Hi, I'd like us to build our own small six-axis industrial arm. Customers who load lathes and do light assembly keep asking for one that can stand on a bench, hang on a wall or go under a ceiling frame. It has to carry 4 kg, gripper included, with 560 mm of reach from the base axis to the bend of the wrist, and take 120 N at the tool flange when it stops hard. Two people carry it up to its place, so keep it under 28 kg. Two often work side by side, so the arm can't be wider than 240 mm. It should repeat within 0.05 mm, no joint slower than 250°/s, with the base turning 150° each way and the wrist bending 100° each way.

The control box already exists: 200 V, 1250 W for all motors together, with two floor cables of 15.5 and 12.5 mm. The foot goes on four M10 bolts on a 140 mm square, and the tool face is ISO 9409-1-31.5-4-M5. Tools need 24 V, six signals and two air lines near the wrist, with nothing strung along the outside. If the power fails the arm must stay where it is, and after a month switched off it must still know its position. The air is dusty, with some coolant mist. A fitter should be able to change worn drive parts on site without pulling cables out.

We expect about 1,000 a year. It's a middle-priced product, so cost counts, but not before accuracy. We have mills, lathes, a laser, a press brake and a paint line, and the usual suppliers for castings, forgings, extrusions, mouldings, stampings, printed parts, gears, rubber and boards.

**Design reasoning**

## What 4 kg at full stretch asks of the joints

The links are 260 mm (upper arm) and 280 mm (forearm), with 20 mm offsets at shoulder and elbow. That gives 20 + 260 + 280.7 = 560.7 mm to the wrist centre. The flange is 81 mm further on.

At J2 the payload alone gives 4 × 9.81 × 0.622 = 24 N m. The links add about 30 N m, from estimated masses. On a wall, J1 carries the weight too: 25 N m from the payload and about 35 from the arm. The hard stop replaces the payload's weight with 120 N. Braking the links' own mass comes on top and isn't in the table.

| Joint | Hold, N m | With 120 N, N m | Reducer rated / peak, N m |
|---|---|---|---|
| J1, on a wall | 60 | 112 | 63 / 137 |
| J2 | 54 | 105 | 67 / 157 |
| J3 | 22 | 51 | 34 / 74 |
| J4, wrist bent | 3.3 | 9.9 | 16 / 34 |
| J5 | 3.3 | 9.9 | 5.4 / 19 |
| J6, centred load | 0 | 0 | 3.5 / 8.3 |

## Where motors, gears and cables go

| Choice | Taken | Alternative, and why it loses |
|---|---|---|
| Reducers | Strain wave | Planetary gears with 3 arc minutes of play let the flange move 0.00087 × 622 = 0.54 mm |
| J2 motor | Crosswise below the joint, with a belt | In line outside the cheek, a 114 mm motor ends 56 + 114 = 170 mm from the middle. With 106 on the other side, that is 276 mm wide |
| J2, J3 links | Forks, with the reducer on one side and a hollow stub on the other | A one-sided joint sends the 20 mm harness through the reducer. J3's 21 mm bore leaves no room for a tube round it; the next unit up weighs 0.7 kg more |
| J6 motor | In the wrist | A motor in the forearm needs another gear stage across J5, with its own play. The 0.5 kg motor costs J2 only 0.505 × 9.81 × 0.53 = 2.6 N m |
| Large links | Cored castings | An upper arm from solid starts as a 376 × 146 × 131 mm block of 19 kg |

At J2, J3 and J5 the belts therefore lie on one side of the arm and the cables on the other.

## Six motors within 1250 W

The motors are 400, 400, 200, 100, 50 and 100 W, which is exactly 1250 W.

| Joint | Belt teeth, motor to reducer | Reducer | Speed, °/s | Motor, rpm |
|---|---|---|---|---|
| J1 | 28 to 32 | 80:1 | 420 | 6400 |
| J2 | 24 to 24 | 100:1, acting as 101:1 | 330 | 5560 |
| J3 | 24 to 24 | 80:1, acting as 81:1 | 440 | 5940 |
| J4 | 28 to 42 | 50:1 | 490 | 6130 |
| J5 | 20 to 20 | 80:1 | 450 | 6000 |
| J6 | none | 50:1 | 720 | 6000 |

All stay below the motors' 6500 rpm. At J2 the motor's 1.27 N m becomes 1.27 × 101 = 128 N m before losses, so the reducer sets the limit. The same holds at every joint.

The reducers' bolted faces hold by friction. At J2's peak, twelve M4 on a 57 mm circle each carry 157 / 0.0285 / 12 = 460 N. With 5 kN of clamping and a friction of 0.15, each holds 750 N.

## A fork that can be assembled

J2 and J3 are built alike. The reducer is bolted into the inner link, which slides into the fork from above. A drive flange then goes in through the near cheek and joins the reducer's output to the fork. The input shaft passes through the reducer's bore to the pulley. In the far cheek, a stub with a 32 mm bore carries a 40 × 52 mm bearing and lets the harness through. A moulded guard keeps cables off the spinning shaft flange.

## A wrist too narrow for a stock unit

No complete reducer with an output bearing fits between the wrist and the J5 belt. J5 therefore uses a bare flat gear set in a housing of our own. The far wrist bearing is clamped and locates the wrist; the near one finds its own place along the axis and is set there in retaining compound. O-rings on both faces of the fixed gear ring and a lip seal on the input close the grease chamber. J6 has a cup gear set and a 30 × 41 mm crossed roller bearing.

## Pieces, materials and processes at 1,000 a year

| Pieces | Material | Process, and what it asks |
|---|---|---|
| Pedestal, shoulder, upper arm, elbow, forearm | A356 | Gravity die casting on sand cores, then milling: 4.5 mm walls (5.5 in the pedestal), 1.5° draft, 1.5 mm stock on seats |
| Seven covers | PC-ABS | Injection moulding: even walls, drafted screw pockets |
| Three cable guards | PA6 | Injection moulding |
| Lids, motor plates, wrist retainer | 5052-H32 | Laser cutting; one plate bent, the hatches rolled |
| Drive flanges, stubs, J5 and J6 housings | 7075-T6 | Turning, with holes drilled afterwards |
| Input shafts, J6 hub, tool flange | 42CrMo4 | Turning from heat-treated bar |
| Wrist body, hollow pulleys, cable tubes, J6 ring | 6061-T6 | Turning, then milling or drilling |
| J5 gear cover, J6 adapter | 6061-T6 | Milling from plate |
| Junction board | FR4 | Printed circuit board, made by a supplier |
| Gaskets | Nitrile foam and sheet | Die cutting, or laser cutting where webs are narrow |

Motors, reducers, gear sets, belts, bearings, seals, buffers and connectors are bought. So are the stock pulleys; only the two hollow ones are made.

## One harness, bent one joint at a time

The harness rises through a 24 mm tube in J1, enters J2 and J3 through their stubs, and passes a 15 mm tube in J4. A clip in each link makes each loose length serve one joint. The J6 motor's leads lie in a coil round J5 that winds and opens as the wrist bends. Power, signals and air for the tool come out on top of the forearm. An earth wire runs from link to link up to the forearm.

Behind the connector plate, a service loop lets the plate be drawn clear to part the plugs or change the two backup cells.

## End stops

J1 and J3 meet polyurethane sleeves on hardened 10 mm pins. J2 has two rear buffers and a front rail. J4, J5 and J6 are limited by the controller.

## Order of assembly and service

1. Fit the J1 gear, motor and belt in the pedestal, then the shoulder on top.
2. Lower in the upper arm; fit its flange, shaft, guard, bearing, stub, motor and belt.
3. Build the elbow with J4 on the bench, and hang it the same way.
4. Add the forearm, the wrist, and the J5 and J6 drives.
5. Thread the harness, connect and earth it, and close the covers.
6. Test earth and brakes, zero the axes on their marks, and calibrate.

Motor plates slide in slots to tension the belts. The J2, J3 and J5 belts slip off sideways. With a belt off, its motor's brake no longer holds the joint, so the tool must come off before the J4 or J5 belt does, and J2 and J3, and J1 on a wall, must first be driven to where the weight can't drop them. Under a ceiling or on a wall the whole arm hangs straight down, on a wall with J1 at its lowest point or against its stop. On a bench the upper arm leans forward and the forearm hangs from it for the J3 belt; for the J2 belt the arm leans back 80°, from where it can sink only about 1° onto the rear buffers. The J1 and J4 belts run round hollow pulleys with the harness inside.

## Check against the brief

| Target | Verdict |
|---|---|
| 4 kg | Met for holding on a bench or ceiling, with the payload's centre up to 47 mm ahead of the flange; J1 on a wall then has under 2 % in hand, on estimated masses, so holding and fast cycles there are to be tested |
| 560 mm reach | Met, 560.7 mm |
| 120 N at the flange | Met for joint torque from the 120 N and the links' weight alone; the torque that brakes the links isn't shown and has to be worked out, with only 137 − 112 = 25 N m left for it at J1 on a wall; castings and bearings to be tested |
| Bench, wall, ceiling | Met for holding torque on bench and ceiling; J1 on a wall to be worked out from weighed links, then tested |
| Under 28 kg | Met, 25 kg |
| Under 240 mm wide | Met, 212 mm over the shoulder covers |
| Repeats within 0.05 mm | To be tested |
| 250°/s | Met, slowest 330°/s |
| Base 150°, wrist 100° each way | Met, 170° and 119° |
| 200 V, 1250 W, two floor cables | Met; the glands suit both jackets |
| Foot and tool face | Met for hole patterns, pilot, pin and the flange's M5 threads, which are 8 mm deep. A disc 3 mm thinner would leave them only 5 mm, short of the standard's depth; those 3 mm come off the room that J5 leaves the payload, 50 − 3 = 47 mm |
| Tool supply, no outside cables | Met up to the outlets on the forearm; the tool's own leads cross the wrist outside, which stays open until the buyer agrees or they are taken inside |
| Stays put without power | A brake on every motor; to be tested |
| Position after a month off | Met: 2 × 2.6 Ah / 0.3 mA = 17,000 h |
| Dust and mist | Gaskets, seals and sealant; to be tested |
| Worn drive parts without pulling cables | Met for the J2, J3 and J5 belts; missed for the J1 and J4 belts and most reducers, where the harness must be drawn back, and for the J6 motor, whose leads must be drawn back through the wrist's stub. A spare belt must lie ready round the harness at J1 and at J4, in room still to be found, and serves one change; for later ones, the reducers and that motor, will the buyer accept drawing cables back? |
| 1,000 a year | Processes chosen for it |
| Middle price | Not costed |

Four weak spots remain. J5's rating allows the payload's centre only about 47 mm ahead of the flange. The buyer must say where gripper and part put it; further out, J5 needs a stronger gear set. The front J2 buffer takes a slow overrun but not a crash at full speed, which is left to the controller's limits and the brake. That rail must become a buffer that stops the loaded arm at 330°/s; its stroke and the casting behind it have to be worked out, and may cost J2 some forward travel. Nor are the J1 and J3 sleeves and the rear J2 buffers shown to stop the arm at full speed: at J1 the payload alone brings ½ × 4 × 4.7² = 44 J onto about 3 mm of sleeve. Their strokes, pins and seats need the same sums. Only a limit in the controller keeps the forearm off the pedestal when the arm bows far; it must be worked out for all poses and tried before release.

I have yet to draw the front buffer and the spare belts into the model that follows; both hold up its release, and so do the open sums above and the buyer's answers on drawing back cables, the tool's leads and the payload's centre.

design.py (build123d, millimetres) builds the pieces and their assembly, and ends with product, the parts list, where each made piece names the folder of its shop programs. Its other words: bodies: what moves as one, the first standing still; joins: how the copies of a body hold; joints: a tree, each at 0 in the pose drawn; couples: gears, screws, belts and cables; cables: drawn only; order: each copy with the way it comes from, and how far; show: about six seconds of the product at work; stands: false if it is held, hung or bolted down; mounted: what a wall, door or bench holds; yearly: how many are made in a year; spec: the ratings, loads, sizes and flows of such a product; drives: what moves each axis; tools: tool points with their payload; unit: two parts of one bought reducer or screw. Part 1 of 5:

FILE: design.py
"""Six-axis industrial arm, 4 kg, 560 mm reach. The arm points to -x; belts lie on the -y side, cables on the +y side."""
import functools
import math
from collections import namedtuple

from build123d import *


# ================================================================ Sizes


def polar(centre, radius, angle):
    return centre[0] + radius * math.cos(math.radians(angle)), centre[1] + radius * math.sin(math.radians(angle))


def across(centre, radius, angle):
    """The two ends of a diameter."""
    return *polar(centre, -radius, angle), *polar(centre, radius, angle)


# ---- Axes
SHOULDER_OFFSET, SHOULDER_HEIGHT, UPPER_ARM, ELBOW_OFFSET, FOREARM, WRIST = 20, 342, 260, 20, 280, 81
J2 = (-SHOULDER_OFFSET, SHOULDER_HEIGHT)
J3 = (J2[0], J2[1] + UPPER_ARM)
J4_Z = J3[1] + ELBOW_OFFSET
J5 = (J3[0] - FOREARM, J4_Z)

# ---- Castings, mouldings and fits
WALL, RIM, STOCK, DRAFT, PRINT = 4.5, 4.5, 1.5, 1.5, 14  # cast wall, rim under a cover, machining stock, draft from the plane y = 0, core print
COVER_WALL, SHEET, PLATE, MOTOR_PLATE = 2.5, 1.5, 2, 4
GASKET, FOAM_T, RUBBER_T, FOAM_WEB = 0.8, 1.2, 1, 3.2  # a gasket as fitted; free, of foam under plastic and of rubber under metal; the least width of foam
LEAD, PLAY = 0.5, 0.04  # lead-in chamfer; what a pilot is smaller than its bore
PROUD, PILOT = 2.5, 2.2  # how far a reducer's output stands out of its housing, and how deep the pilots on it go
ON_SHAFT, IN_HOUSING = {8: 0.008, 15: 0.01}, {11: 0.015, 32: 0.025, 42: 0.01, 52: 0.03}  # interference of the ring that turns against its load: k5, and N7 in aluminium, or J7 where it is clamped
BOND, FLOAT = 0.03, 0.5  # the other ring finds its own place and is set in retaining compound: its play, and its gap to the shoulder
SIDES = (-1, 1)
PITCH = {2: 0.4, 2.5: 0.45, 3: 0.5, 4: 0.7, 5: 0.8, 6: 1, 8: 1.25}
TAP_DRILL = {2: 1.6, 2.5: 2.05, 3: 2.5, 4: 3.3, 5: 4.2, 6: 5, 8: 6.8}
CLEAR = {2: 2.4, 2.5: 2.9, 3: 3.4, 4: 4.5, 5: 5.5, 10: 12}
CAP_HEAD = {2: (3.8, 1.5), 2.5: (4.5, 2), 3: (5.5, 2.5), 4: (7, 3), 5: (8.5, 4)}  # ISO 4762: diameter, key
BUTTON_HEAD = {2.5: (4.7, 1.3, 1.5), 3: (5.7, 1.65, 2), 4: (7.6, 2.2, 2.5), 6: (10.5, 3.3, 4)}  # ISO 7380: diameter, height, key
WASHER = {3: (3.2, 7, 0.5), 4: (4.3, 9, 0.8), 5: (5.3, 10, 1)}  # ISO 7089: bore, outside, thickness
SINK = 6.72  # ISO 10642 M3 head
COUNTERBORE = {2: 4.2, 2.5: 5, 4: 8}
MARK, FINE_MARK = (3, 0.8, 6), (1.5, 0.6)  # zero marks, a pair across each joint: width, depth and length; width and depth on the wrist

# ---- Skins. A row is one section: its two ends in the side view, its half width, and its fullness at each end.
ROUND = 0.552  # the fullness of a circle
CHEEK_R, LOBE_R, NOSE_R, ROOT_R, SKIRT_R, LOWER_LOBE = 64, 52.5, 38, 47, 91.5, (-4, 468)
SHOULDER_ROWS = [(-SKIRT_R, 176, SKIRT_R, 176, SKIRT_R, ROUND, ROUND, 0), (-91, 188, SKIRT_R, 188, 93, 0.56, ROUND, 0), (-84, 198, 91, 198, 95, 0.63, 0.57, 0), (-70, 208, 90, 208, 97.5, 0.79, 0.61, 3.5),
                 (-58.5, 222, 88, 222, 100, 0.93, 0.69, 7), (-52.5, 237, 80, 238, 102, 1, 0.93, 5.5), (-52, 252, 76, 256, 104, 1.03, 1.03, 3), (-57, 272, 70, 279, 105.5, 1.03, 1.03, 0.5),
                 (-66, 293, 61, 304, 106, 1.03, 1.03, 0), (-75, 309, 50, 333, 106, 1.03, 1.03, 0), (*across(J2, CHEEK_R, 17), 106, 1.03, 1.03, 0)]  # last: how far the cover's front chamfer sweeps back, to a crease
ARM_ROWS = [(*across(LOWER_LOBE, LOBE_R - 0.5, 3), 98, 1.06, 1.06), (-56.5, 490, 45, 495, 98, 1.06, 1.06), (-57.5, 516, 40, 520, 97.5, 1.06, 1.06), (-61, 542, 36, 546, 97, 1.06, 1.06),
            (-67, 569, 34, 574, 97.5, 1.06, 1.06), (*across(J3, LOBE_R, 5), 98, 1.06, 1.06)]
ELBOW_ROWS = [(-114, 575, -114, 669, ROOT_R, ROUND, ROUND), (-104, 573.5, -104, 669, ROOT_R, 0.56, 0.56), (-95, 567, -95, 669, ROOT_R, 0.61, 0.59), (-86, 555, -86, 669, ROOT_R, 0.73, 0.63),
              (-76, 541, -76, 669, ROOT_R, 0.88, 0.69), (-64, 535, -64, 668.5, ROOT_R, 1.02, 0.76), (-20, 535, -20, 667, ROOT_R, 1.06, 0.88), (16, 535, 16, 664, ROOT_R, 1.06, 0.92), (36, 537, 36, 656, 45.5, 1.06, 0.92)]
ELBOW_COVER_ROWS = [(30, 536, 30, 659, 46, 1.06, 0.92), (36, 539, 36, 654, 45, 1.04, 0.92), (38.5, 548, 38.5, 648, 43, 1, 0.92), (41, 566, 41, 638, 39.5, 0.96, 0.92), (44, 585, 44, 622, 33, 0.92, 0.92), (46.5, 598, 46.5, 610, 24, 0.9, 0.9)]
FOREARM_ROWS = [(-107, 575, -107, 669, ROOT_R, ROUND, ROUND), (-125, 575, -125, 669, 50, 0.62, 0.62), (-155, 575.5, -155, 668.5, 55.5, 0.86, 0.86), (-178, 576, -178, 668, 56, 0.93, 0.93),
                (-222, 578, -222, 666, 56, 1, 1), (-262, 581, -262, 663, 56, 1.04, 1.04), (*across(J5, NOSE_R, 90), 56, 1.08, 1.08)]

# ---- Forks: the inner face of each arm, the seat for flanges and plates, the seam of the cover, and the cover's screws
Fork = namedtuple("Fork", "rows ends inner seat seam rim wall screw scallop screws notched", defaults=[()])  # notched: the screws whose scallops are open to the side, down to the seat
SHOULDER = Fork(SHOULDER_ROWS, (-1,), 48, 56, 70, RIM, COVER_WALL, 4, 9, [(-32, 395), (40, 335), (60, 281), (60, 205), (-52, 205), (-55, 290)], (1, 2, 5))
ARM = Fork(ARM_ROWS, (0, -1), 54, 62, 73, RIM, COVER_WALL, 4, 9, [(-58, 569), (25, 578), (37, 490), (-48, 479)], (0, 1, 2, 3))
FORE = Fork(FOREARM_ROWS, (-1,), 28, 37, 44, 3.5, 2, 2.5, 6, [(-332, J4_Z), (-119, J4_Z), *((x, J4_Z + s * h) for x, h in ((-300, 32), (-230, 36), (-155, 35)) for s in SIDES)])
COVER_SEAT, COVER_FOOT = {4: 3.5, 3: 2.5, 2.5: 1.5}, {4: 7, 3: 5.5, 2.5: 5}  # plastic under a cover screw's head; the foot round the screw that lands on the casting
FACET = (0.3, 0.86, 0.8)  # chamfer round the shoulder and arm covers: where it begins and ends, as shares of the cover's height, and how far it stands out
FACET_R = 4.5  # blend from that chamfer into the crown; inside it is one wall less
TAIL_HALF, TAIL_SLOPE = 12.5, 0.67  # blunt tail of the forearm's covers

# ---- Bought units
Reducer = namedtuple("Reducer", "od flange pcd count screw body depth face length bore shaft output out_pcd out_count out_screw hub hub_pcd grams")
SIZE_25 = Reducer(115, 9, 102, 12, 4, 90, 27.5, 21, 55.5, 29, 35, 76, 57, 12, 4, 42, 35.5, (1428, 420, 200))  # hollow strain wave units
SIZE_20 = Reducer(95, 8, 84, 12, 3, 74, 25.5, 19, 51.5, 21, 26, 62, 46, 8, 4, 34, 27.5, (938, 276, 120))
SIZE_17 = Reducer(84, 7, 74, 12, 3, 64, 28.5, 20, 56.5, 19, 24, 54, 40, 12, 3, 32, 25.5, (680, 200, 120))
Cup = namedtuple("Cup", "od width pcd screw pd depth boss floor bore out_pcd out_count")  # strain wave sets: circular spline, then flexspline
CUP_14 = Cup(50, 4.5, 44, 3, 35.56, 6.5, 23, 1.4, 11, 17, 9)  # flat cup set 14, 11 long
CUP_11 = Cup(40, 5, 35, 2.5, 27.94, 17.2, 17.8, 2.4, 6, 12, 6)  # cup set 11
CAM_14, CAM_11 = (11, 17, 4), (12.5, 8.6)  # their wave generators: bore, bolt circle and width; hub and length
Motor = namedtuple("Motor", "watts frame corner pilot pcd screw shaft reach stator brake encoder cap grams")  # builds for robots, with tapped flanges
MOTOR_400 = Motor(400, 60, 10, 50, 70, 4, 14, 30, 62, 32, 20, 48, (760, 300, 270, 70))
MOTOR_200 = MOTOR_400._replace(watts=200, stator=46, grams=(490, 210, 270, 70))
MOTOR_100 = Motor(100, 40, 6, 30, 46, 3, 8, 20, 43, 24, 15, 30, (270, 80, 120, 35))
MOTOR_50 = MOTOR_100._replace(watts=50, reach=15, stator=33, grams=(190, 55, 120, 35))
MOTOR_J6, J6_MOTOR_FLANGE = MOTOR_100._replace(shaft=5, reach=11.8), 5  # its flange has plain holes, reached from the rear along its fluted corners
J6_CAP_FLAT, J6_GROMMET, J6_OUTLET = 11, (5.5, 1.5), (6, 11)  # its two leads leave a flat on the end cap: the grommets' size; how far beside the axis and behind the brake
Plug = namedtuple("Plug", "thick wide long deep")  # deep: in its socket
MOTOR_PLUG, ENCODER_PLUG, ENCODER_LUG = Plug(8.3, 10, 14, 7), Plug(4.2, 9, 7, 4), (6.6, 11.4, 5)
SOCKET_SIDE, SOCKET_WALL, SOCKET_BACK, SOCKET_EAR = {MOTOR_PLUG: 1, ENCODER_PLUG: -1}, 1.5, 8, (8, 3)  # in-line sockets of the J6 leads: above or below; room for the crimps; width and thickness of the ear
PLUG_GRIP, FLAT = 0.04, 0.5  # a plug's interference in its socket; depth of the flat on a shaft
Bearing = namedtuple("Bearing", "bore od width flange", defaults=[(0, 0)])
STUB_BEARING, PULLEY_BEARING, ROLLER_BEARING = Bearing(40, 52, 7), Bearing(15, 28, 7), Bearing(30, 41, 5)
WRIST_BEARING, J5_BEARING, PILOT_BEARING, COVER_BEARING = Bearing(30, 42, 7, (45, 1.75)), Bearing(25, 32, 4, (34, 1)), Bearing(5, 11, 5), Bearing(8, 14, 3.5)
J1_SEAL, J5_SEAL, J6_SEAL, SEAL_GRIP = Bearing(SIZE_25.body, 100, 5), Bearing(7, 11, 2), Bearing(35, 42, 4), 0.25
ORing = namedtuple("ORing", "bore cord recess depth")  # each is squeezed by a quarter in a recess that faces a circular spline
J5_O_RING, J6_O_RING = ORing(37, 1, 39.2, 0.75), ORing(30, 0.6, 31.4, 0.45)
MOTOR_RECESS, MOTOR_LEAD = 31.6, 0.15  # the ring round the J6 motor's pilot is a face seal too, and passes no edge: its recess, and the lead-in of the pilot's bore in that recess's floor
STOP_PIN, J1_PIN_L, J3_PIN_L, PIN_GRIP = 10, 32, 18, 0.02  # hardened dowels of the J1 and J3 stops, pressed into reamed holes with retaining compound
BUFFER_D, BUFFER_H, J1_BUFFER_H, BUFFER_GRIP = 16, 7, 10, 0.5  # the polyurethane sleeves that are stretched onto them, drawn free
BUMPER_D, BUMPER_H, BUMPER_FLOOR = 25, 10, 3  # the two rear buffers of J2
FRONT_PAD, FRONT_PAD_FLOOR, FRONT_PAD_SCREWS = (14, 56, 8), 1.5, 44  # its front buffer, the steel strip that this is cast on, and the spacing of its screws
Gland = namedtuple("Gland", "thread flats height z cable")
POWER_GLAND, SIGNAL_GLAND, GLAND_GRIP = Gland(25, 32, 28, 41, 15.5), Gland(20, 24, 23, 81, 12.5), 0.12
SOCKET_THREAD, UNION_THREAD, UNION_SHANK, UNION_L = 16, 8, 7, 13
POWER_SOCKET, POWER_POSTS, POWER_POST, POWER_DROP = (44, 20, 14, 30), 52, 20, 7.5  # width, height, from and to behind the gland; its posts: spacing, length, and how far below it
POWER_NOSE, POWER_HOOD, POWER_EAR = (40, 16, 8), 12, (7, 2)
CELL_D, CELL_L, CELL_AT = 14.5, 50.5, (31, 63)  # ER14505; one on each side of the glands
CLIP_T, CLIP_SEAT, CLIP_GRIP = 1.5, 17, 0.08
Clip = namedtuple("Clip", "d arm lift screw")
LARGE_CLIP, MEDIUM_CLIP, SMALL_CLIP = (Clip(d, d / 2 + 8, d / 2 + CLIP_T + 2, m) for d, m in ((20, 4), (CELL_D, 3), (8, 3)))

# ---- Belts: pitch, width, teeth of the belt, of the reducer's pulley and of the motor's, and the way from reducer to motor
Belt = namedtuple("Belt", "pitch width teeth driven driver angle")
BELT_1, BELT_2, BELT_3 = Belt(5, 9, 59, 32, 28, 0), Belt(5, 9, 70, 24, 24, -63), Belt(5, 9, 78, 24, 24, -83)
BELT_4, BELT_5 = Belt(3, 6, 76, 42, 28, 77), Belt(3, 6, 90, 20, 20, -5)
Tooth = namedtuple("Tooth", "land back groove depth tip face flange hub screw")  # tip: the radius from a pulley's rim into its grooves
HTD = {5: Tooth(0.57, 1.2, 3.1, 2.2, 0.45, 11, 1.5, (26, 8), 4), 3: Tooth(0.38, 0.8, 1.9, 1.3, 0.3, 7, 1, (17, 7), 3)}
SLEEVE_1, SLEEVE_4 = (5, 6), (4, 4)  # hollow pulleys: over the input shaft, and beyond its end
TUBE_1, TUBE_4 = (27, 24, 73, 3), (17.5, 15, 71.5, 2)  # cable tubes: outside, bore, length, flange


def pitch_radius(belt, teeth):
    return teeth * belt.pitch / (2 * math.pi)


def span(belt):
    """The distance between the pulleys that the belt's length gives."""
    r1, r2, c = pitch_radius(belt, belt.driven), pitch_radius(belt, belt.driver), belt.teeth * belt.pitch / 4
    for _ in range(20):
        a = math.asin((r1 - r2) / c)
        c = (belt.teeth * belt.pitch - r1 * (math.pi + 2 * a) - r2 * (math.pi - 2 * a)) / (2 * math.cos(a))
    return c


# ---- Pedestal
PEDESTAL_R, PEDESTAL_H, PEDESTAL_WALL, DECK_Z, DECK_UNDER, DECK_R, DECK_FACED_R = 91, 179, 5.5, 170, 157, 84, 74
FOOT, FOOT_H, FOOT_CORNER, FOOT_BOLTS, FOOT_DOWELS = 180, 14, 10, 140, [(-82, s * 52) for s in SIDES]  # bolt and dowel pattern
RELIEF_R, RELIEF_LEAN = 87, 1.1  # flats that make room for the foot bolts
BOX_X, BOX_ROWS, BOX_EDGE = 151, [(46, 71, 180), (60, 64, 180), (73, 58, 180), (86, 55.5, 177), (99, 55, 169), (118, 55, 162), (136, 55, 159), (156, 55, 156.5)], 12  # x, half width, top
FLOOR_Z, FLOOR_FLANGE, FLOOR_R, FLOOR_HALF, FLOOR_OPEN, FLOOR_LIP = 7, 9, 86, 54, (75, 43, 139), 7  # the bottom plate stands out behind the box as a lip
FOOT_SPOT, FOOT_SEAT, FOOT_RELIEF = 20.5, 13, (84, 2)  # spot face for an M10 washer and its height; width and depth of the reliefs between the four feet
TRUNK_AT, EAR = (34, 40.3, 68), (12, 8)  # where the harness is clipped; width and height of the ears for its clip and for the earth
REAR_OPEN, REAR_PLATE, REAR_Z = (82, 116), (104, 142, 3), 80
PAD_Y, PAD_Z, PAD_HOLES, PAD_R, PAD_FOOT, PAD_BACK = 88.5, 152, (-38, 0, 38), 10, 139, 76  # its face is milled from PAD_FOOT up to the rim
HATCH_Z, HATCH_H, HATCH_ARC, HATCH_SCREW_ARC, HATCH_OPEN = 89, 96, 24, 20, (48, 72)
POST_R, POST_ANGLES, POST_L = 67, (-72, -34, 34, 72), 30
STOP_R, STOP_BOSS, STOP_RIB = 73, (24, 30, 11), 7  # J1 stop: the pin's radius; length, width and blend of its boss on the deck; the rib in the skirt that meets it
BOARD, BOARD_HOLES, BOARD_Z, BOARD_POST, AIR_IN = (60, 40, 1.6), (52, 32), 117, 10, (35, 105)

# ---- Shoulder
SKIRT_Z, LEDGE_Z, SHOULDER_FLOOR, BRIDGE_Z, BRIDGE_OPEN = PEDESTAL_H + 1, 198, 199, 275, 70
BRIDGE_KNEE, BRIDGE_ANGLE, BRIDGE_RUN = -17, 54, 75  # where the bridge slopes down, how steeply and how far: it lies parallel to the neck at the end of its bow
BRIDGE_FLAP, BRIDGE_PLATE = 43, (58, 82, 58)  # length of its plate's flap; length and width of the flat, width of the tip
SCOOP = [(-75, 199), (-105, 194)]  # room for the upper arm when it bows
BUMPER_Y, BUMPER_RISER, J2_BACK_STOP, BUMPER_AT = 32, 7.5, 81, (64, 65)  # leaning back this far, the neck meets the rear buffers; where, behind and above J2
FRONT_PAD_AT = 35.5  # down the slope, clear of the bridge's opening so that casting lies behind the buffer; flap and buffer reach this low
GUSSET, GUSSET_X, NECK_RIB = 7, -30, (8, -30, 430)  # behind that buffer: two gussets down to the floor, and their rear edge; a rib across the neck: thickness, rear edge and height
SKIRT_BOSS, SKIRT_BOSS_Y, SKIRT_BOSS_R = (50, 189), 87, 7.5
HEAD_ROOM, SKIRT_GROOVE, J1_TUBE_BORE = (114, 3.8), (62, 84, 192), 48
J2_MOTOR, J3_MOTOR, J5_MOTOR = polar(J2, span(BELT_2), BELT_2.angle), polar(J3, span(BELT_3), BELT_3.angle), polar(J5, span(BELT_5), BELT_5.angle)
WINDOW_60, PLATE_60_SCREWS, SLOT_TRAVEL = (64, 64), [(-38, 0), (-22, 41), (4, 41)], 3
PLATE_60 = [(-28, -31), (26, -31), (31, -26), (31, 26), (10, 48), (-29, 48), (-32, 11), (-43, 6), (-43, -8)]
PLATE_J1 = [(x, s * y) for s in SIDES for x, y in [(23, 38), (13, 52), (13, 70.5), (27, 70.5), (64, 43), (106, 32)][::-s]]
SHOULDER_CLIP, ARM_CLIP, SHOULDER_EARTH, ARM_EARTH = (-18, 286), (-12, 535), (22, 303), (20, 554)

# ---- Upper arm
HUB_R, HUB_HALF, NECK_FRONT, NECK_REAR, NECK_BLEND, NECK_EDGE, NECK_FLARE = 63, 45.5, -52, 45, 30, 3, 8
HUB_MARK = 12  # length of the J2 zero mark on the hub
HUB_WALL = 10  # under the J2 reducer's flange
CROTCH_Z, CROTCH_R, ARM_SCOOP, ARM_SCOOP_LEAN = 508, 22, (-53, 437), 15
ARM_DISH = (24, 4, 65)  # round dish in the scoop: how far up it, depth, radius of its floor
LUG, BUFFER_AT = (53, 62, 231, 326, 5.5), polar(J3, 61, 168.5)  # J3 stop lug: radii, angles, height
DRIVE_FLANGE_T, DRIVE_FLANGE_OVER, DRIVE_RIM = 6, 12, 20  # thickness; body over the output's bolt circle; flange over the body
STUB_BODY, STUB_OD, STUB_PCD, STUB_T, STUB_BORE, STUB_REACH = 54, 72, 63, 4, 32, 18.5
INPUT_D, INPUT_FLANGE, PULLEY_GAP, FORK_GAP = 17, 4, 9.5, 2  # input shaft; from the fork's seat to the pulley; from its inner face to the reducer
DRIVE_REACH = SHOULDER.seat - SHOULDER.inner + FORK_GAP
HUB_BOSS, GUARD_EARS, GUARD_EAR_R, GUARD_EAR = 11.5, (0, 180), 22.9, (6, 2)  # depth of the support bearing's boss; the notches under that bearing for a guard's ears: angles, radius, width and depth
GUARD_WALL, GUARD_GAP, GUARD_RING, GUARD_NECK, GUARD_DRAFT = 1.75, 1, 2.5, 8, 0.3  # moulded guards over the input shafts of J2 and J3; draft on the diameter of each length of bore
J2_WINDOW, J3_WINDOW, J3_GUARD_TURN = (25, 155), (180, 360), 30  # where the harness leaves them, from an ear; how far the ears of J3 are turned
J3_GUARD_EDGE = 17  # the cage of J3 is open below and cut back to this in front, so that a key reaches the J4 motor plate and the motor comes out under it
J3_GUARD_FLAT, J3_GUARD_NOTCH = 17.5, (218, 272)  # the flat that clears the J4 motor, and the gap in the skirt beside it

# ---- Elbow housing
ELBOW_FRONT, ELBOW_REAR, J4_SEAT, ELBOW_HALF, ELBOW_BOSS_R = -110, 32, -103, 51.5, 51
ELBOW_COVER_SCREWS, ELBOW_COVER_BOSS, ELBOW_SCALLOP = [(s * y, z) for y, z in ((32, 645), (38.5, 552)) for s in SIDES], 4.2, 7
BUFFER_SEAT, BUFFER_LOBE, BUFFER_LOBE_AT = BUFFER_D + 2, 12, polar(J3, 57.5, 181)  # the recess round the J3 stop buffer runs out in a smaller lobe below it
EYE_AT, EYE_SEAT, EYE_BOSS = (-67, 669.5), 21, (14, 15)  # for a DIN 580 M6 eye bolt: its place, the seat for its collar, and the boss that is tapped right through
CHIN_X, CHIN_Z, CHIN_PLATE, CHIN_OPEN, CHIN_SCREWS = -41, 536, (54, 62), (44, 42), (42, 52)  # window for checking the J4 belt
ELBOW_EARTH, EARTH_RIB, ELBOW_CLIP = (19, -18, 632), 10, (24, 16, 624)  # the earth screw and its rib; where the harness is clipped between J3 and J4
J4_MOTOR_X, J4_BELT_X, J4_BOSS, J4_SPOT = -52, -67.5, 10, 13
PLATE_J4, PLATE_J4_SCREWS = [(20, 20), (-33, 20), (-33, 2), (-20, 2), (-20, -20), (13, -20), (13, -32.5), (24.5, -32.5), (24.5, -21), (20, -14)], [(-26, 10), (19, -26)]
J4_MOTOR = polar((0, J4_Z), span(BELT_4), -BELT_4.angle)  # (y, z)
J4_MOTOR_LIFT, J4_MOTOR_WAY = (-0.5, 1.2), 42.5  # so far up its slots the motor slides out to the rear, through a square of this size in the rim
J4_GUARD_X, J4_GUARD_D, J4_GUARD_T, J4_THROAT, J4_MOUTH = -60.5, 44, 2, (14.6, 1.5), 3  # guard over the J4 pulley; its throat, and how far behind its face; the radius of its bell mouth
J4_GUARD_EARS, J4_GUARD_EAR, J4_GUARD_RIB, J4_GUARD_SPOT = [(s * 17, 21.5) for s in SIDES], 9, 8, 10  # from the J4 axis; the ears' width; the ribs that they are screwed to, and their spot faces

# ---- Forearm
FOREARM_ROOT, FOREARM_WALL, FORK_X, FORK_WINDOW, FORK_PLATE, FORK_SCREWS, J4_TUBE_BORE = ELBOW_FRONT - 1, -131, -222, 49, (54, 66), (38, 54), 32
FORK_CLEAR, FORK_BOSS = 30.5, 62  # half the gap that the wrist swings through; the bosses that stand in from it
OUTLET_X, OUTLET_Z, OUTLET, OUTLET_OPEN, OUTLET_SCREWS = -190, 667.2, (56, 44, 3), (44, 28), (46, 36)
SOCKET_AT, UNIONS_AT = -10, (13, 7)
FOREARM_ROOM, FOREARM_CLIP_X, CLIP_POST, WRIST_CLIP_AT, FOREARM_EARTH = 30, -149, 20, (-262, 614.5), (-205, 646)  # half the room inside; the clips behind J4 and before J5
WRIST_SOCKET_X, WRIST_SOCKET_GAP = -232, 15  # the mouths of the J6 leads' sockets under the far cover, one over the other
WINDOW_40, PLATE_40, PLATE_40_SCREWS = (46, 43), (68, 42, 3), [(-28, 0), (28, -12), (28, 12)]
J5_SEAT, J5_COVER, J5_COVER_SCREWS = 36, (53, 14), 40  # seat of the J5 gear's cover; that cover's square and corner radius; the square of its screws

# ---- Wrist: lengths are measured forward from the J5 axis
WRIST_D, WRIST_HALF, WRIST_REAR, WRIST_FRONT, WRIST_FLATS, WRIST_NECK, WRIST_POCKET, WRIST_CORNER = 59, 27, -55, 66, 39, 30, 42, 7.5
J5_MARK, J6_MARK, TOOL_MARK = 9, 11, 7  # lengths of the zero marks on the wrist's nose and on the flange
J5_GROOVE, J5_NOSE, J5_ROOM = (44, 4.6), 42, 36.6  # groove round the wrist's journal; the nose of the J5 housing that runs in it, and its room for the flexspline
J5_STUB_PILOT, J5_STUB_PCD, J5_STUB_BORE, J5_DRUM, J5_DRUM_CUT = (20, 3), 25, 18, (20, 14), 3  # the far journal, and its drum for the coil of cable
# The far bearing locates the wrist both ways: the stub's head clamps its inner ring to the wrist, and a retainer clamps its flange to the fork
J5_STUB_HEAD, WRIST_RELIEF, RETAINER_BORE, NIP = (33.5, 2), (45.5, 0.6), 38.5, 0.1  # the groove that keeps the wrist off the outer ring; how far each ring stands proud of what is screwed down on it
RETAINER_SEAT, WRIST_FLANGE_SEAT = (WRIST_HALF + WRIST_BEARING.width - under for under in (NIP, WRIST_BEARING.flange[1]))
LEAD_WAY, LEAD_WAY_Y, LEAD_WAY_END = 6.5, 21.5, -5  # two channels beside the J6 motor, which bring its leads forward to the stub
TIE, TIE_HOLE, TIE_ROOM = (2.5, 1), (3, 6.5), 3.6  # the tie on that drum: width and thickness; its hole and how far up; the room for the cables
J6_D, J6_SEAT, J6_GEAR, J6_PILOT, J6_SKIRT, J6_PCD, J6_BORE, J6_SCREW_SEAT = 54, 41.3, 39.8, 2, 43.6, 48.6, 29, 53.5  # the housing's seat in the wrist; its face for the circular spline
J6_MOTOR_FACE, ADAPTER, RING_T, HUB_SHOULDER, HUB_PCD = 28, 41.4, 6, 34, 26
ROLLER_TOP, J6_TOP, RING_LIP, RING_GAP = WRIST_FRONT - 2.5, WRIST_FRONT - 4.5, 2.3, 0.2  # the ring's lip clamps the bearing and the housing; the ring stays clear of the nose
TOOL_D, TOOL_PCD, TOOL_PILOT, TOOL_PIN = 40, 31.5, (20, 4), 5  # ISO 9409-1-31.5-4-M5


# ================================================================ Frames and hole patterns. A place's z points out of the face that is drilled.
def side(y, at=(0, 0), facing=None):
    return Location(Plane((at[0], y, at[1]), x_dir=(1, 0, 0), z_dir=(0, facing or math.copysign(1, y), 0)))


def end(x, at=(0, J4_Z), facing=-1):
    return Location(Plane((x, *at), x_dir=(0, 1, 0), z_dir=(facing, 0, 0)))


def level(z, at=(0, 0), facing=1):
    return Location(Plane((*at, z), x_dir=(1, 0, 0), z_dir=(0, 0, facing)))


def ring(frame, pcd, count, start=0):
    return [frame * Pos(*polar((0, 0), pcd / 2, start + 360 * k / count)) for k in range(count)]


def corners(frame, width, height):
    return [frame * Pos(a * width / 2, b * height / 2) for a in SIDES for b in SIDES]


def lift(places, height):
    return [place * Pos(0, 0, height) for place in places]


OVER = Rot(180, 0, 0)
J1_UNIT = level(DECK_Z)
J2_UNIT = side(-(SHOULDER.inner - FORK_GAP - SIZE_25.face), J2)
J3_UNIT = side(-(ARM.inner - FORK_GAP - SIZE_20.face), J3)
J4_UNIT = end(J4_SEAT)
J5_UNIT = side(-WRIST_HALF, J5)
WRIST_FRAME = Location(Plane((J5[0], 0, J5[1]), x_dir=(0, 0, 1), z_dir=(-1, 0, 0)))
J1_FACE_Z, J4_FACE_X = DECK_Z + SIZE_25.face, J4_SEAT - SIZE_17.face
J1_PLATE_Z = DECK_UNDER - POST_L - MOTOR_PLATE


def hub_end(unit):
    """Where a hollow unit's input shaft ends, below its seat."""
    return unit.face + 1 - unit.length


def housing_seat(bearing):
    return bearing.od - IN_HOUSING[bearing.od]


def drive_body(unit):
    return unit.out_pcd + DRIVE_FLANGE_OVER


def flange_holes(frame, unit):
    return ring(frame, unit.pcd, unit.count)


def output_holes(frame, unit):
    return ring(frame, unit.out_pcd, unit.out_count)


def drive_holes(frame, unit):
    return ring(frame, drive_body(unit) + DRIVE_RIM / 2, unit.out_count, 180 / unit.out_count)


def motor_holes(frame, motor):
    return ring(frame, motor.pcd, 4, 45)


def cover_holes(fork, s):
    return [side(s * fork.seam, at) for at in fork.screws]


def plate_holes(fork, motor_at, pattern):
    return [side(-fork.seat, motor_at) * Pos(*at) for at in pattern]


def clip_hole(fork, at):
    return [side(fork.seat, (at[0] + LARGE_CLIP.arm, at[1]))]


def socket_ear(plug):
    """The hole in an in-line socket's ear, on its underside."""
    return end(-plug.thick / 2 - SOCKET_WALL, (-SOCKET_SIDE[plug] * (plug.wide / 2 + SOCKET_WALL + SOCKET_EAR[0] / 2), -1.5 - SOCKET_EAR[0] / 2), 1)


POST_HOLES = [level(DECK_Z, polar((0, 0), POST_R, a)) for a in POST_ANGLES]
FOOT_HOLES = corners(level(0, facing=-1), FOOT_BOLTS, FOOT_BOLTS)
FLOOR_HOLES = [level(FLOOR_Z, at, -1) for at in (*(polar((0, 0), 80.5, a) for a in (70, 130, 180, 230, 290)), *((x, s * 48.5) for x in (90, 140) for s in SIDES))]
REAR_FRAME = end(BOX_X, (0, REAR_Z), 1)
REAR_HOLES = [*corners(REAR_FRAME, 93, 124), *(REAR_FRAME * Pos(s * 46.5, 0) for s in SIDES)]
PAD_TAPS = {s: [side(s * PAD_Y, (x, PAD_Z)) for x in PAD_HOLES] for s in SIDES}
HATCH_HOLES = [Rot(0, 0, turn + a * HATCH_SCREW_ARC) * side(-PEDESTAL_R, (0, HATCH_Z + b * (HATCH_H / 2 - 7))) for turn in (0, 180) for a in SIDES for b in SIDES]
J1_BUFFER_HOLE = [level(PEDESTAL_H, (STOP_R, 0))]
BUMPER_SEATS = [Pos(J2[0], s * BUMPER_Y, J2[1]) * Rot(0, J2_BACK_STOP, 0) * Pos(BUMPER_AT[0], 0, BUMPER_AT[1]) * Rot(0, -90, 0) * Pos(0, 0, -BUMPER_H) for s in SIDES]
SKIRT_TAPS = {s: [side(s * SKIRT_BOSS_Y, (a * SKIRT_BOSS[0], SKIRT_BOSS[1])) for a in SIDES] for s in SIDES}
BRIDGE_SLOPE = Pos(BRIDGE_KNEE, 0, BRIDGE_Z) * Rot(0, -BRIDGE_ANGLE, 0)
BRIDGE_HOLES, FRONT_PAD_HOLES = [level(BRIDGE_Z, (33, s * 30)) for s in SIDES], [BRIDGE_SLOPE * Pos(-FRONT_PAD_AT, s * FRONT_PAD_SCREWS / 2) for s in SIDES]
TOOLING_D, TOOLING_HOLES = 5.5, [side(ARM.seat + STOCK, (J3_MOTOR[0] + s * 23, J3_MOTOR[1] - s * 23)) for s in SIDES]  # in lugs by which the upper arm is clamped on the mill
J3_BUFFER_HOLE = [side(-(ROOT_R - 1.5), BUFFER_AT)]
ELBOW_COVER_HOLES = [end(ELBOW_REAR, at, 1) for at in ELBOW_COVER_SCREWS]
EYE, CHIN_FRAME = level(EYE_AT[1], (EYE_AT[0], 0)), level(CHIN_Z, (CHIN_X, 0), -1)
CHIN_HOLES = corners(CHIN_FRAME, *CHIN_SCREWS)
J4_PLATE_HOLES = [end(J4_MOTOR_X, J4_MOTOR) * Pos(*at, MOTOR_PLATE) * OVER for at in PLATE_J4_SCREWS]
J4_GUARD_FRAME = end(J4_GUARD_X, facing=1)
J4_GUARD_HOLES = [J4_GUARD_FRAME * Pos(*at) for at in J4_GUARD_EARS]
ELBOW_CLIP_HOLE = [end(ELBOW_CLIP[0] - LARGE_CLIP.lift, (ELBOW_CLIP[1] + LARGE_CLIP.arm, ELBOW_CLIP[2]), 1)]
FORK_HOLES = corners(end(FORK_X), *FORK_SCREWS)
OUTLET_FRAME = level(OUTLET_Z, (OUTLET_X, 0))
OUTLET_HOLES = corners(OUTLET_FRAME, *OUTLET_SCREWS)
J5_COVER_HOLES, RETAINER_HOLES = (corners(side(y, J5), J5_COVER_SCREWS, J5_COVER_SCREWS) for y in (-J5_SEAT, RETAINER_SEAT))
CLIP_POST_HOLE = [side(-FORE.seat - STOCK, (FOREARM_CLIP_X, J4_Z - MEDIUM_CLIP.arm))]
WRIST_CLIP_HOLE = [side(FORE.seat + STOCK, (WRIST_CLIP_AT[0], WRIST_CLIP_AT[1] - SMALL_CLIP.arm))]
WRIST_SOCKETS = {plug: end(WRIST_SOCKET_X, (FORE.seat + STOCK + SOCKET_WALL + plug.thick / 2, WRIST_CLIP_AT[1] + s * WRIST_SOCKET_GAP / 2)) for plug, s in SOCKET_SIDE.items()}
WRIST_SOCKET_HOLES = [frame * socket_ear(plug) for plug, frame in WRIST_SOCKETS.items()]
WRIST_NEAR, WRIST_FAR = side(-WRIST_HALF), side(WRIST_HALF)  # in the wrist's frame
WRIST_DRIVE_HOLES, WRIST_STUB_HOLES = ring(WRIST_NEAR, CUP_14.out_pcd, CUP_14.out_count), ring(WRIST_FAR, J5_STUB_PCD, 3, 90)
LEAD_WAYS = [level(WRIST_REAR, (s * J6_OUTLET[0], LEAD_WAY_Y), -1) for s in SIDES]
WRIST_NOSE_HOLES, WRIST_REAR_HOLES = ring(level(J6_SEAT), J6_PCD, 4), ring(level(WRIST_REAR, facing=-1), J6_PCD, 4)
BOARD_FRAME = end(BOX_X + GASKET, (0, BOARD_Z))
POWER_FRAME = end(BOX_X + GASKET, (0, POWER_GLAND.z))
POWER_HOLES = [POWER_FRAME * Pos(s * POWER_POSTS / 2, POWER_DROP) for s in SIDES]
CELL_HOLES = [end(BOX_X + GASKET, (s * (CELL_AT[0] - MEDIUM_CLIP.arm), CELL_AT[1])) for s in SIDES]
EARTH_HOLE, TRUNK_HOLE = EAR_HOLES = [level(TRUNK_AT[2] + LARGE_CLIP.lift, (TRUNK_AT[0], s * (TRUNK_AT[1] + LARGE_CLIP.arm)), -1) for s in SIDES]
EARTH_HOLES = {"pedestal": EARTH_HOLE, "shoulder": side(SHOULDER.seat + STOCK, SHOULDER_EARTH), "upper arm": side(ARM.seat + STOCK, ARM_EARTH), "elbow": end(ELBOW_EARTH[0], ELBOW_EARTH[1:], 1),
               "forearm": side(FORE.seat + STOCK, FOREARM_EARTH)}
# The milled zero marks, each as the place where its cutter goes in: J1 on the far side, J3 in front, J4 on top
MARK_OFF = MARK[0] / 2 - MARK[1]
PEDESTAL_MARK, SKIRT_MARK = level(PEDESTAL_H, (0, PAD_Y + MARK_OFF)), level(SKIRT_Z, (0, SKIRT_R + 1 + MARK_OFF), -1)
J3_MARK = side(-ELBOW_HALF, (J3[0] - ELBOW_BOSS_R - MARK_OFF, J3[1]))
ELBOW_MARK, ROOT_MARK = (end(x, (0, J4_Z + ROOT_R + MARK_OFF), facing) for x, facing in ((ELBOW_FRONT, -1), (FOREARM_ROOT, 1)))


# ================================================================ Features
def quarters(row, seam=None, blend=FACET_R):
    """The curves of a section: from each end, on the parting plane, to the crown on each side. Beyond a seam that is given, each has a chamfer that blends into the crown."""
    a, b, half = Vector(row[0], 0, row[1]), Vector(row[2], 0, row[3]), row[4]
    middle, curves = (a + b) / 2, []
    for tip, full, sweep in ((a, row[5], sum(row[7:])), (b, row[6], 0)):
        lean = (middle - tip).normalized() * half * math.tan(math.radians(DRAFT)) * min((full - ROUND) / 0.2, 1)
        for crown in (Vector(0, half, 0), Vector(0, -half, 0)):
            poles = [tip, tip + (crown + lean) * full, middle + crown + (tip - middle + lean) * full, middle + crown]
            if seam:
                flank, top = (part_up_to(poles, seam + share * (half - seam)) for share in FACET[:2])
                edge = top[-1] + Vector((flank[-1] - top[-1]).X, 0, (flank[-1] - top[-1]).Z) * (FACET[2] * (full - ROUND)) + (middle - tip).normalized() * sweep
                knee = Vector(edge.X, crown.Y, edge.Z)
                crest = knee + (poles[-1] - knee) / 3
                down, up = (flank[-1] - edge).normalized(), (crest - edge).normalized()
                start, stop = (edge + way * (blend / math.tan(math.radians(down.get_angle(up) / 2))) for way in (down, up))
                curves += [Edge.make_bezier(*flank), Edge.make_bezier(flank[-1], start), Edge.make_bezier(start, edge, stop), Edge.make_bezier(stop, crest, poles[-1])]
            else:
                curves.append(Edge.make_bezier(*poles))
    return curves


def part_up_to(poles, half):
    """The poles of a quarter's first part, up to where it is so far from the parting plane."""
    low, high = 0, 1
    for _ in range(40):
        t, rows = (low + high) / 2, [poles]
        while len(rows[-1]) > 1:
            rows.append([p + (q - p) * t for p, q in zip(rows[-1], rows[-1][1:])])
        low, high = (t, high) if abs(rows[-1][0].Y) < half else (low, t)
    return [row[0] for row in rows]


def inside(rows, wall, crown):
    """The rows of the room behind a wall."""
    out = []
    for k, row in enumerate(rows):
        before, after = rows[max(k - 1, 0)], rows[min(k + 1, len(rows) - 1)]
        way, ends = Vector(row[2] - row[0], row[3] - row[1]).normalized(), []
        for i, sign in ((0, 1), (2, -1)):
            run = Vector(after[i] - before[i], after[i + 1] - before[i + 1]).normalized()
            step = sign * wall / (max(abs(run.cross(way).Z), 0.6) if 0 < k < len(rows) - 1 else 1)
            ends += [row[i] + way.X * step, row[i + 1] + way.Y * step]
        out.append((*ends, row[4] - crown, *row[5:]))
    return out


def even(rows, count=20):
    """Rows at even steps, on curves that pass through the given rows and never overshoot them."""
    steps = [max(math.dist(a[:2], b[:2]), math.dist(a[2:4], b[2:4])) for a, b in zip(rows, rows[1:])]
    rates = [[(v - u) / h for u, v in zip(a, b)] for a, b, h in zip(rows, rows[1:], steps)]
    slopes = [rates[0], *([2 * p * q / (p + q) if p * q > 0 else 0 for p, q in zip(a, b)] for a, b in zip(rates, rates[1:])), rates[-1]]
    out = []
    for i in range(count):
        s, k = i * sum(steps) / (count - 1), 0
        while k < len(steps) - 1 and s > steps[k]:
            s, k = s - steps[k], k + 1
        t, h = s / steps[k], steps[k]
        out.append([(1 + 2 * t) * (1 - t) ** 2 * a + t * (1 - t) ** 2 * h * p + t * t * (3 - 2 * t) * b + t * t * (t - 1) * h * q for a, b, p, q in zip(rows[k], rows[k + 1], slopes[k], slopes[k + 1])])
    return out


def skin(rows, round_ends=(), wall=0, crown=None, seam=None):
    """A smooth solid through rows, or the room behind its wall. The ends named (0, -1) are closed by turning their section about y; the others are flat."""
    rows = even(inside(rows, wall, wall if crown is None else crown) if wall else rows)
    sections = [quarters(row, seam, FACET_R - wall) for row in rows]
    faces = list(Shell.make_loft([Wire(curves) for curves in sections]).faces())
    for last, neighbour in ((0, 1), (-1, -2)):
        row, near = rows[last], rows[neighbour]
        if last in round_ends:
            centre = Vector(row[0] + row[2], 0, row[1] + row[3]) / 2
            outward = centre - Vector(near[0] + near[2], 0, near[1] + near[3]) / 2
            axis = Axis(centre, (0, math.copysign(1, (Vector(row[0], 0, row[1]) - centre).cross(outward).Y), 0))
            faces += [Face.revolve(curve, 180, axis) for curve in sections[last][:len(sections[last]) // 2]]
        else:
            faces.append(Face(Wire(sections[last])))
    return Solid(Shell(faces)).fix()


def block(x=(-500, 500), y=(-500, 500), z=(-100, 900)):
    (x0, x1), (y0, y1), (z0, z1) = sorted(x), sorted(y), sorted(z)
    return Solid.make_box(x1 - x0, y1 - y0, z1 - z0, Plane((x0, y0, z0)))


def rod(frame, d, a, b):
    """A round from a to b along the frame's z."""
    return Solid.make_cylinder(d / 2, abs(b - a)).moved(frame * Pos(0, 0, min(a, b)))


def cone(frame, d, a, b, draft=DRAFT):
    """A drafted round: d across at b, wider toward a."""
    wide = d / 2 + abs(b - a) * math.tan(math.radians(draft))
    return Solid.make_cone(*((wide, d / 2) if a < b else (d / 2, wide)), abs(b - a)).moved(frame * Pos(0, 0, min(a, b)))


def outline(points, radius=0):
    """A face from its corners, which are rounded."""
    face = Face(Wire.make_polygon([(*p, 0) for p in points]))
    return face.fillet_2d(radius, face.vertices()) if radius else face


def rounded(width, height, radius, at=(0, 0)):
    return outline([(at[0] + a * width / 2, at[1] + b * height / 2) for a, b in ((-1, -1), (1, -1), (1, 1), (-1, 1))], radius)


def sector(inner, outer, start, stop, at=(0, 0)):
    """A part of a ring, between two angles."""
    return Face.revolve(Edge.make_line(polar((0, 0), inner, start), polar((0, 0), outer, start)), stop - start, Axis.Z).moved(Pos(*at))


def prism(face, frame, a, b):
    """A flat outline, laid in the frame and drawn from a to b along its z."""
    return Solid.extrude(face.moved(Pos(0, 0, a)), (0, 0, b - a)).moved(frame)


def slab(face, y0, y1):
    """An outline of the side view, drawn from y0 to y1."""
    return prism(face, side(0, facing=-1), -y0, -y1)


def drafted(face, half):
    """An outline of the side view, drawn to both sides of the parting plane with draft."""
    near = Solid.extrude_taper(face, (0, 0, half), DRAFT).moved(side(0, facing=-1))
    return near.fuse(near.mirror(Plane.XZ))


def ridge(at, way, half):
    """All beyond the stock on an end face, which falls from the parting plane to both sides."""
    top = STOCK + half * math.tan(math.radians(1))
    fall = top - 150 * math.tan(math.radians(1))
    return prism(outline([(-150, fall), (0, top), (150, fall), (150, 60), (-150, 60)]), Location(Plane(at, x_dir=(0, 1, 0), z_dir=Vector(0, 1, 0).cross(Vector(way)))), -800, 800)


def spun(points):
    """A round from its half section (diameter, z)."""
    return Solid.revolve(Face(Wire.make_polygon([(d / 2, 0, z) for d, z in points])), 360, Axis.Z)


def cut(*tools):
    add([solid for tool in tools for solid in (tool if isinstance(tool, list) else [tool])], mode=Mode.SUBTRACT)


def drill_depth(m, depth):
    return depth + 3 * PITCH[m]


def tapped(places, m, depth, deep=None):
    """Threads of that depth, each in a drilled hole that is three pitches deeper, or as deep as given."""
    core, deep = TAP_DRILL[m], deep or drill_depth(m, depth)
    hole = spun([(0, 0.6), (m, 0.6), (m, -depth), (core, -depth), (core, -deep), (0, -deep - 0.3 * core)])
    return [hole.moved(place) for place in places]


def drilled(places, d, depth, above=0.6):
    return [rod(place, d, -depth, above) for place in places]


def reamed(places, d, depth):
    """Blind holes, each drilled 0.2 under size and a little deeper."""
    hole = spun([(0, 0.6), (d, 0.6), (d, -depth), (d - 0.2, -depth), (d - 0.2, -depth - 0.6), (0, -depth - 0.6 - 0.3 * (d - 0.2))])
    return [hole.moved(place) for place in places]


def countersunk(places, depth):
    hole = spun([(0, 1), (SINK, 1), (SINK, 0), (CLEAR[3], (CLEAR[3] - SINK) / 2), (CLEAR[3], -depth), (0, -depth)])
    return [hole.moved(place) for place in places]


def bored(frame, d, depth, above=8, lead=LEAD):
    """A seat with a lead-in chamfer at the frame's face."""
    return spun([(0, above), (d + 2 * lead, above), (d + 2 * lead, 0), (d, -lead), (d, -depth), (0, -depth)]).moved(frame)


def milled_marks(*places):
    return drilled(places, MARK[0], MARK[2])


def cast_mark(axis, radius, y0, y1):
    """A zero mark across the front of a hub or cheek, which follows its draft."""
    return rod(side(0, (axis[0] - radius - MARK_OFF, axis[1]), 1) * Rot(0, math.copysign(DRAFT, y0), 0), MARK[0], y0, y1)


def flat_view(solid, plane, frame):
    """The section of a solid, as an outline in the frame's own x and y."""
    return Face(solid.intersect(Face.make_rect(2000, 2000, plane)).faces()[0].outer_wire()).moved(frame.inverse())


def seam_outline(fork, inset=0):
    """A fork's outline at the seam, or that of the pocket inside its rim."""
    return flat_view(skin(fork.rows, fork.ends, inset, 0), Plane(side(-fork.seam)), side(-fork.seam))


def pocket_outline(fork, limit=None):
    """The pocket under a cover, less the bosses of the cover's screws."""
    with BuildSketch() as pocket:
        add(seam_outline(fork, fork.rim))
        if limit:
            add(limit, mode=Mode.INTERSECT)
        with Locations(*fork.screws):
            Circle(fork.screw + 2, mode=Mode.SUBTRACT)
    return pocket.sketch.faces().sort_by(SortBy.AREA)[-1]


def plate_60_seat(at):
    return Face(outline([(at[0] + x, at[1] + z) for x, z in PLATE_60], 5).outer_wire().offset_2d(1.5))


def outlet_seat():
    return rounded(OUTLET[0] + 8, OUTLET[1] + 14, 7.5)


def plate_40_seat():
    return rounded(PLATE_40[0] + SLOT_TRAVEL + 2, PLATE_40[1] + 2, 6, J5_MOTOR)


def j5_cover_seat():
    return rounded(J5_COVER[0] + 1, J5_COVER[0] + 1, J5_COVER[1] + 0.5, J5)

# ================================================================ Castings: the die gives the blank, a sand core the hollows, and the mill the seats
def box_loft(wall=0):
    """The connector box, or the room in it."""
    sections = []
    for x, half, top in even(BOX_ROWS, 12):
        half, top, low = half - wall, top - wall, (FLOOR_Z + FLOOR_FLANGE if wall else FLOOR_Z - STOCK)
        fall = half * math.tan(math.radians(DRAFT))
        face = outline([(-half, low), (0, low - fall), (half, low), (half, top), (0, top + fall), (-half, top)])
        face = face.fillet_2d(BOX_EDGE - wall, [v for v in face.vertices() if abs(v.Y - top) < 1e-6])
        sections.append(face.outer_wire().moved(end(x, (0, 0), 1)))
    return Solid.make_loft(sections)


def reliefs(wall=0):
    return [block((0, 40), (-60, 60), (-30, 220)).moved(Rot(0, 0, a) * Pos(RELIEF_R - wall, 0, FOOT_H) * Rot(0, RELIEF_LEAN, 0)) for a in (45, 135, 225, 315)]


def floor_outline(radius, half, rear, corner=8):
    with BuildSketch() as plan:
        Circle(radius)
        add(rounded(rear, 2 * half, corner, (rear / 2, 0)))
        fillet([v for v in plan.vertices() if abs(math.hypot(v.X, v.Y) - radius) < 0.01 and abs(abs(v.Y) - half) < 0.01], 12)
    return plan.face()


def floor_recess():
    return floor_outline(FLOOR_R + 0.5, FLOOR_HALF + 2, BOX_X + 16, 12)


def deck_outline(inset=0):
    """The recess for the J1 reducer, less the boss of the stop pin."""
    with BuildSketch() as deck:
        Circle(DECK_R - inset)
        add(rounded(2 * (STOP_BOSS[0] + inset), STOP_BOSS[1] + 2 * inset, 6, (STOP_R + STOP_BOSS[0] / 2, 0)), mode=Mode.SUBTRACT)
        fillet([v for v in deck.vertices() if v.X > 0 and abs(math.hypot(v.X, v.Y) - DECK_R + inset) < 0.01], STOP_BOSS[2] - inset)
    return deck.face()


def foot_reliefs():
    return [rounded(FOOT_RELIEF[0], FOOT + 30, 11), rounded(FOOT / 2 + 15, FOOT_RELIEF[0], 11, (-FOOT / 4 - 7.5, 0))]


@functools.cache
def pedestal_blank():
    with BuildPart() as blank:
        add(rod(Location(), 2 * PEDESTAL_R, -5, PEDESTAL_H + 5))
        cut(reliefs())
        add(box_loft())
        top, corner = FOOT_H + FOOT / 2 * math.tan(math.radians(DRAFT)), FOOT - FOOT_CORNER
        add(drafted(rounded(FOOT + 3, top + 12, 2, (0, top / 2 - 6)), FOOT / 2) & prism(outline([(corner, 0), (0, corner), (-corner, 0), (0, -corner)]), Location(), -20, 30))
        cut(ridge((0, 0, 0), (0, 0, -1), PEDESTAL_R))
        cut(ridge((0, 0, PEDESTAL_H), (0, 0, 1), PEDESTAL_R), ridge((BOX_X, 0, 0), (1, 0, 0), BOX_ROWS[-1][1]))
        for s in SIDES:  # pads for the transport bracket
            pad = rounded(2 * (PAD_HOLES[-1] + PAD_R + 0.5), 2 * PAD_R + 1, PAD_R)
            add(Solid.extrude_taper(pad, (0, 0, 20), DRAFT).moved(side(s * (PAD_Y + STOCK - 20), (0, PAD_Z))))
    return blank.solid()


@functools.cache
def pedestal_core():
    with BuildPart() as core:
        add(rod(Location(), 2 * (PEDESTAL_R - PEDESTAL_WALL), FLOOR_Z + FLOOR_FLANGE, DECK_UNDER - STOCK))
        cut(reliefs(PEDESTAL_WALL), [block((-50, 50), (s * PAD_BACK, s * 100), (PAD_Z - PAD_R, 200)) for s in SIDES])
        for hole in EAR_HOLES:
            x, y, z = hole.position
            cut(prism(rounded(40, EAR[0], EAR[0] / 2 - 1, (20 - EAR[0] / 2, 0)), level(z, (x, y)) * Rot(0, 0, math.degrees(math.atan2(y, x))), 0, EAR[1]))
        add(box_loft(PEDESTAL_WALL) & block(x=(50, BOX_X - 8), z=(0, DECK_UNDER - STOCK)))
        add(prism(floor_outline(*FLOOR_OPEN), Location(), -PRINT, FLOOR_Z + FLOOR_FLANGE + 1))
        add(prism(rounded(*REAR_OPEN, 10), REAR_FRAME, -12, PRINT))
        add([rod(Location(), SIZE_25.body - 2 * STOCK, 150, 175), prism(deck_outline(STOCK), Location(), DECK_Z + STOCK, PEDESTAL_H + PRINT)])
        add(slab(rounded(*HATCH_OPEN, 8, (0, HATCH_Z)), -PEDESTAL_R - PRINT, PEDESTAL_R + PRINT))
    return core.solid()


def make_pedestal():
    with BuildPart() as link:
        add(pedestal_blank())
        cut(pedestal_core())
        cut(block(z=(-20, 0)), block(z=(PEDESTAL_H, 200)), block(x=(BOX_X, 200)), [block((-52, 52), (s * PAD_Y, s * 100), (PAD_FOOT, 200)) for s in SIDES])
        cut(prism(floor_recess(), Location(), -1, FLOOR_Z), prism(deck_outline(), Location(), DECK_Z, 200), [prism(relief, Location(), -1, FOOT_RELIEF[1]) for relief in foot_reliefs()])
        cut(bored(J1_UNIT, SIZE_25.body, 20), rod(Location(), 2 * DECK_FACED_R, DECK_UNDER - 4, DECK_UNDER))
        cut(tapped(flange_holes(J1_UNIT, SIZE_25), 4, 14), drilled(POST_HOLES, CLEAR[5], 15), drilled(J1_BUFFER_HOLE, STOP_PIN, 26), tapped(FLOOR_HOLES, 4, 11), tapped(REAR_HOLES, 4, 10),
            drilled(FOOT_HOLES, CLEAR[10], 18), drilled([level(0, at, -1) for at in FOOT_DOWELS], 6, 18), tapped(HATCH_HOLES, 3, 7), *(tapped(PAD_TAPS[s], 6, 6) for s in SIDES))
        cut([rod(hole, FOOT_SPOT, -FOOT_SEAT - 3, -FOOT_SEAT) for hole in FOOT_HOLES], tapped(EAR_HOLES, 4, EAR[1] + 2), milled_marks(PEDESTAL_MARK))
    return link.part


def bridge_line(wall=0):
    """The top of the shoulder's bridge and its scooped front, from rear to front, or the roof of the room under it."""
    knee = (BRIDGE_KNEE + wall * math.tan(math.radians(BRIDGE_ANGLE / 2)), BRIDGE_Z - wall)
    return [(120, knee[1]), knee, polar(knee, -BRIDGE_RUN, BRIDGE_ANGLE), *((x + wall, z - 0.6 * wall) for x, z in SCOOP)]


def shoulder_pocket():
    return pocket_outline(SHOULDER, rounded(300, 300, 0, (0, LEDGE_Z + RIM + 150)))


@functools.cache
def shoulder_blank():
    with BuildPart() as blank:
        add(skin(SHOULDER.rows, SHOULDER.ends))
        cut(ridge((0, 0, SKIRT_Z), (0, 0, -1), SKIRT_R))
        for s in SIDES:
            seam, ledge = SHOULDER.seam + STOCK, LEDGE_Z + STOCK
            cut(prism(outline([(s * seam, ledge + 0.8), (s * (seam + 40), ledge - 0.4), (s * (seam + 40), 420), (s * seam, 420)]), end(0, (0, 0), 1), -150, 150))
            add([cone(place, 2 * SKIRT_BOSS_R, -22, STOCK) for place in SKIRT_TAPS[s]])
    return blank.solid()


@functools.cache
def shoulder_core():
    floor, web = SHOULDER_FLOOR + STOCK, SHOULDER.seat + STOCK
    with BuildPart() as gap:
        profile = outline([*bridge_line(), (SCOOP[-1][0], 420), (120, 420)])
        add(slab(profile.fillet_2d(8, [v for v in profile.vertices() if SCOOP[-1][0] < v.X < 0]), -SHOULDER.inner, SHOULDER.inner))
        fillet([e for e in gap.edges() if abs(e.center().Y) > 1 and e.bounding_box().max.Z < BRIDGE_Z + 1], 5)
    with BuildPart() as core:
        add(skin(SHOULDER.rows, SHOULDER.ends, WALL) & slab(outline([*bridge_line(WALL), (120, 150)]), -50, 50) & block(z=(floor, 300)))
        cut([prism(rounded(60, GUSSET, GUSSET / 2 - 0.5, (GUSSET_X - 30, s * FRONT_PAD_SCREWS / 2)), Location(), floor - 1, BRIDGE_Z) for s in SIDES])
        add([gap.solid(), rod(Location(), BRIDGE_OPEN, 240, 290), cast_mark(J2, CHEEK_R, -SHOULDER.inner - MARK[2], 1 - SHOULDER.inner)])
        cut([rod(seat, BUMPER_D + 1, -BUMPER_RISER, 0) for seat in BUMPER_SEATS])
        add([slab(shoulder_pocket(), s * web, s * (SHOULDER.seam + PRINT)) for s in SIDES])
        add([slab(rounded(*WINDOW_60, 9, J2_MOTOR), -60, 60), slab(rounded(40, 48, 9, (-8, 235)), 40, 60)])  # motor and cable windows
        add([rod(side(-1, J2), drive_body(SIZE_25) - 2 * STOCK, 40, 60), rod(side(1, J2), STUB_BODY - 2 * STOCK, 40, 60)])
        add([rod(Location(), J1_TUBE_BORE - 2 * STOCK, 180, 205), rod(Location(), J1_SEAL.od - 2 * STOCK, SKIRT_Z - PRINT, J1_FACE_Z - PILOT - STOCK),
             rod(Location(), SIZE_25.output - 2 * STOCK, SKIRT_Z, J1_FACE_Z - STOCK)])
        groove = spun([(2 * SKIRT_GROOVE[0], 175), (2 * SKIRT_GROOVE[1], 175), (2 * SKIRT_GROOVE[1] - 2, SKIRT_GROOVE[2]), (2 * SKIRT_GROOVE[0] + 2, SKIRT_GROOVE[2])])
        add([groove.cut(block((-100, 0), (-STOP_RIB / 2, STOP_RIB / 2))), rod(Location(), 2 * SKIRT_GROOVE[1] + 2, SKIRT_Z - PRINT, SKIRT_Z - STOCK - 2.5)])
    return core.solid()


def fork_seats(fork, axis, unit, motor_at, clip_at):
    """What is milled in both arms of the J2 and J3 forks."""
    near, far, web = side(-fork.seat, axis), side(fork.seat, axis), fork.seat - fork.inner
    cut(rod(near, drive_body(unit) + DRIVE_RIM + 1, 0, 30), rod(far, STUB_OD + 1, 0, 30), slab(plate_60_seat(motor_at), -fork.seat, -fork.seam - 5), drilled(clip_hole(fork, clip_at), CLIP_SEAT, 0, 4))
    cut(bored(near, drive_body(unit), web + 1), bored(far, STUB_BODY, web + 1))
    cut(tapped(drive_holes(near, unit) + ring(far, STUB_PCD, 6) + plate_holes(fork, motor_at, PLATE_60_SCREWS) + clip_hole(fork, clip_at), 4, web + 3), *(tapped(cover_holes(fork, s), 4, 9) for s in SIDES))
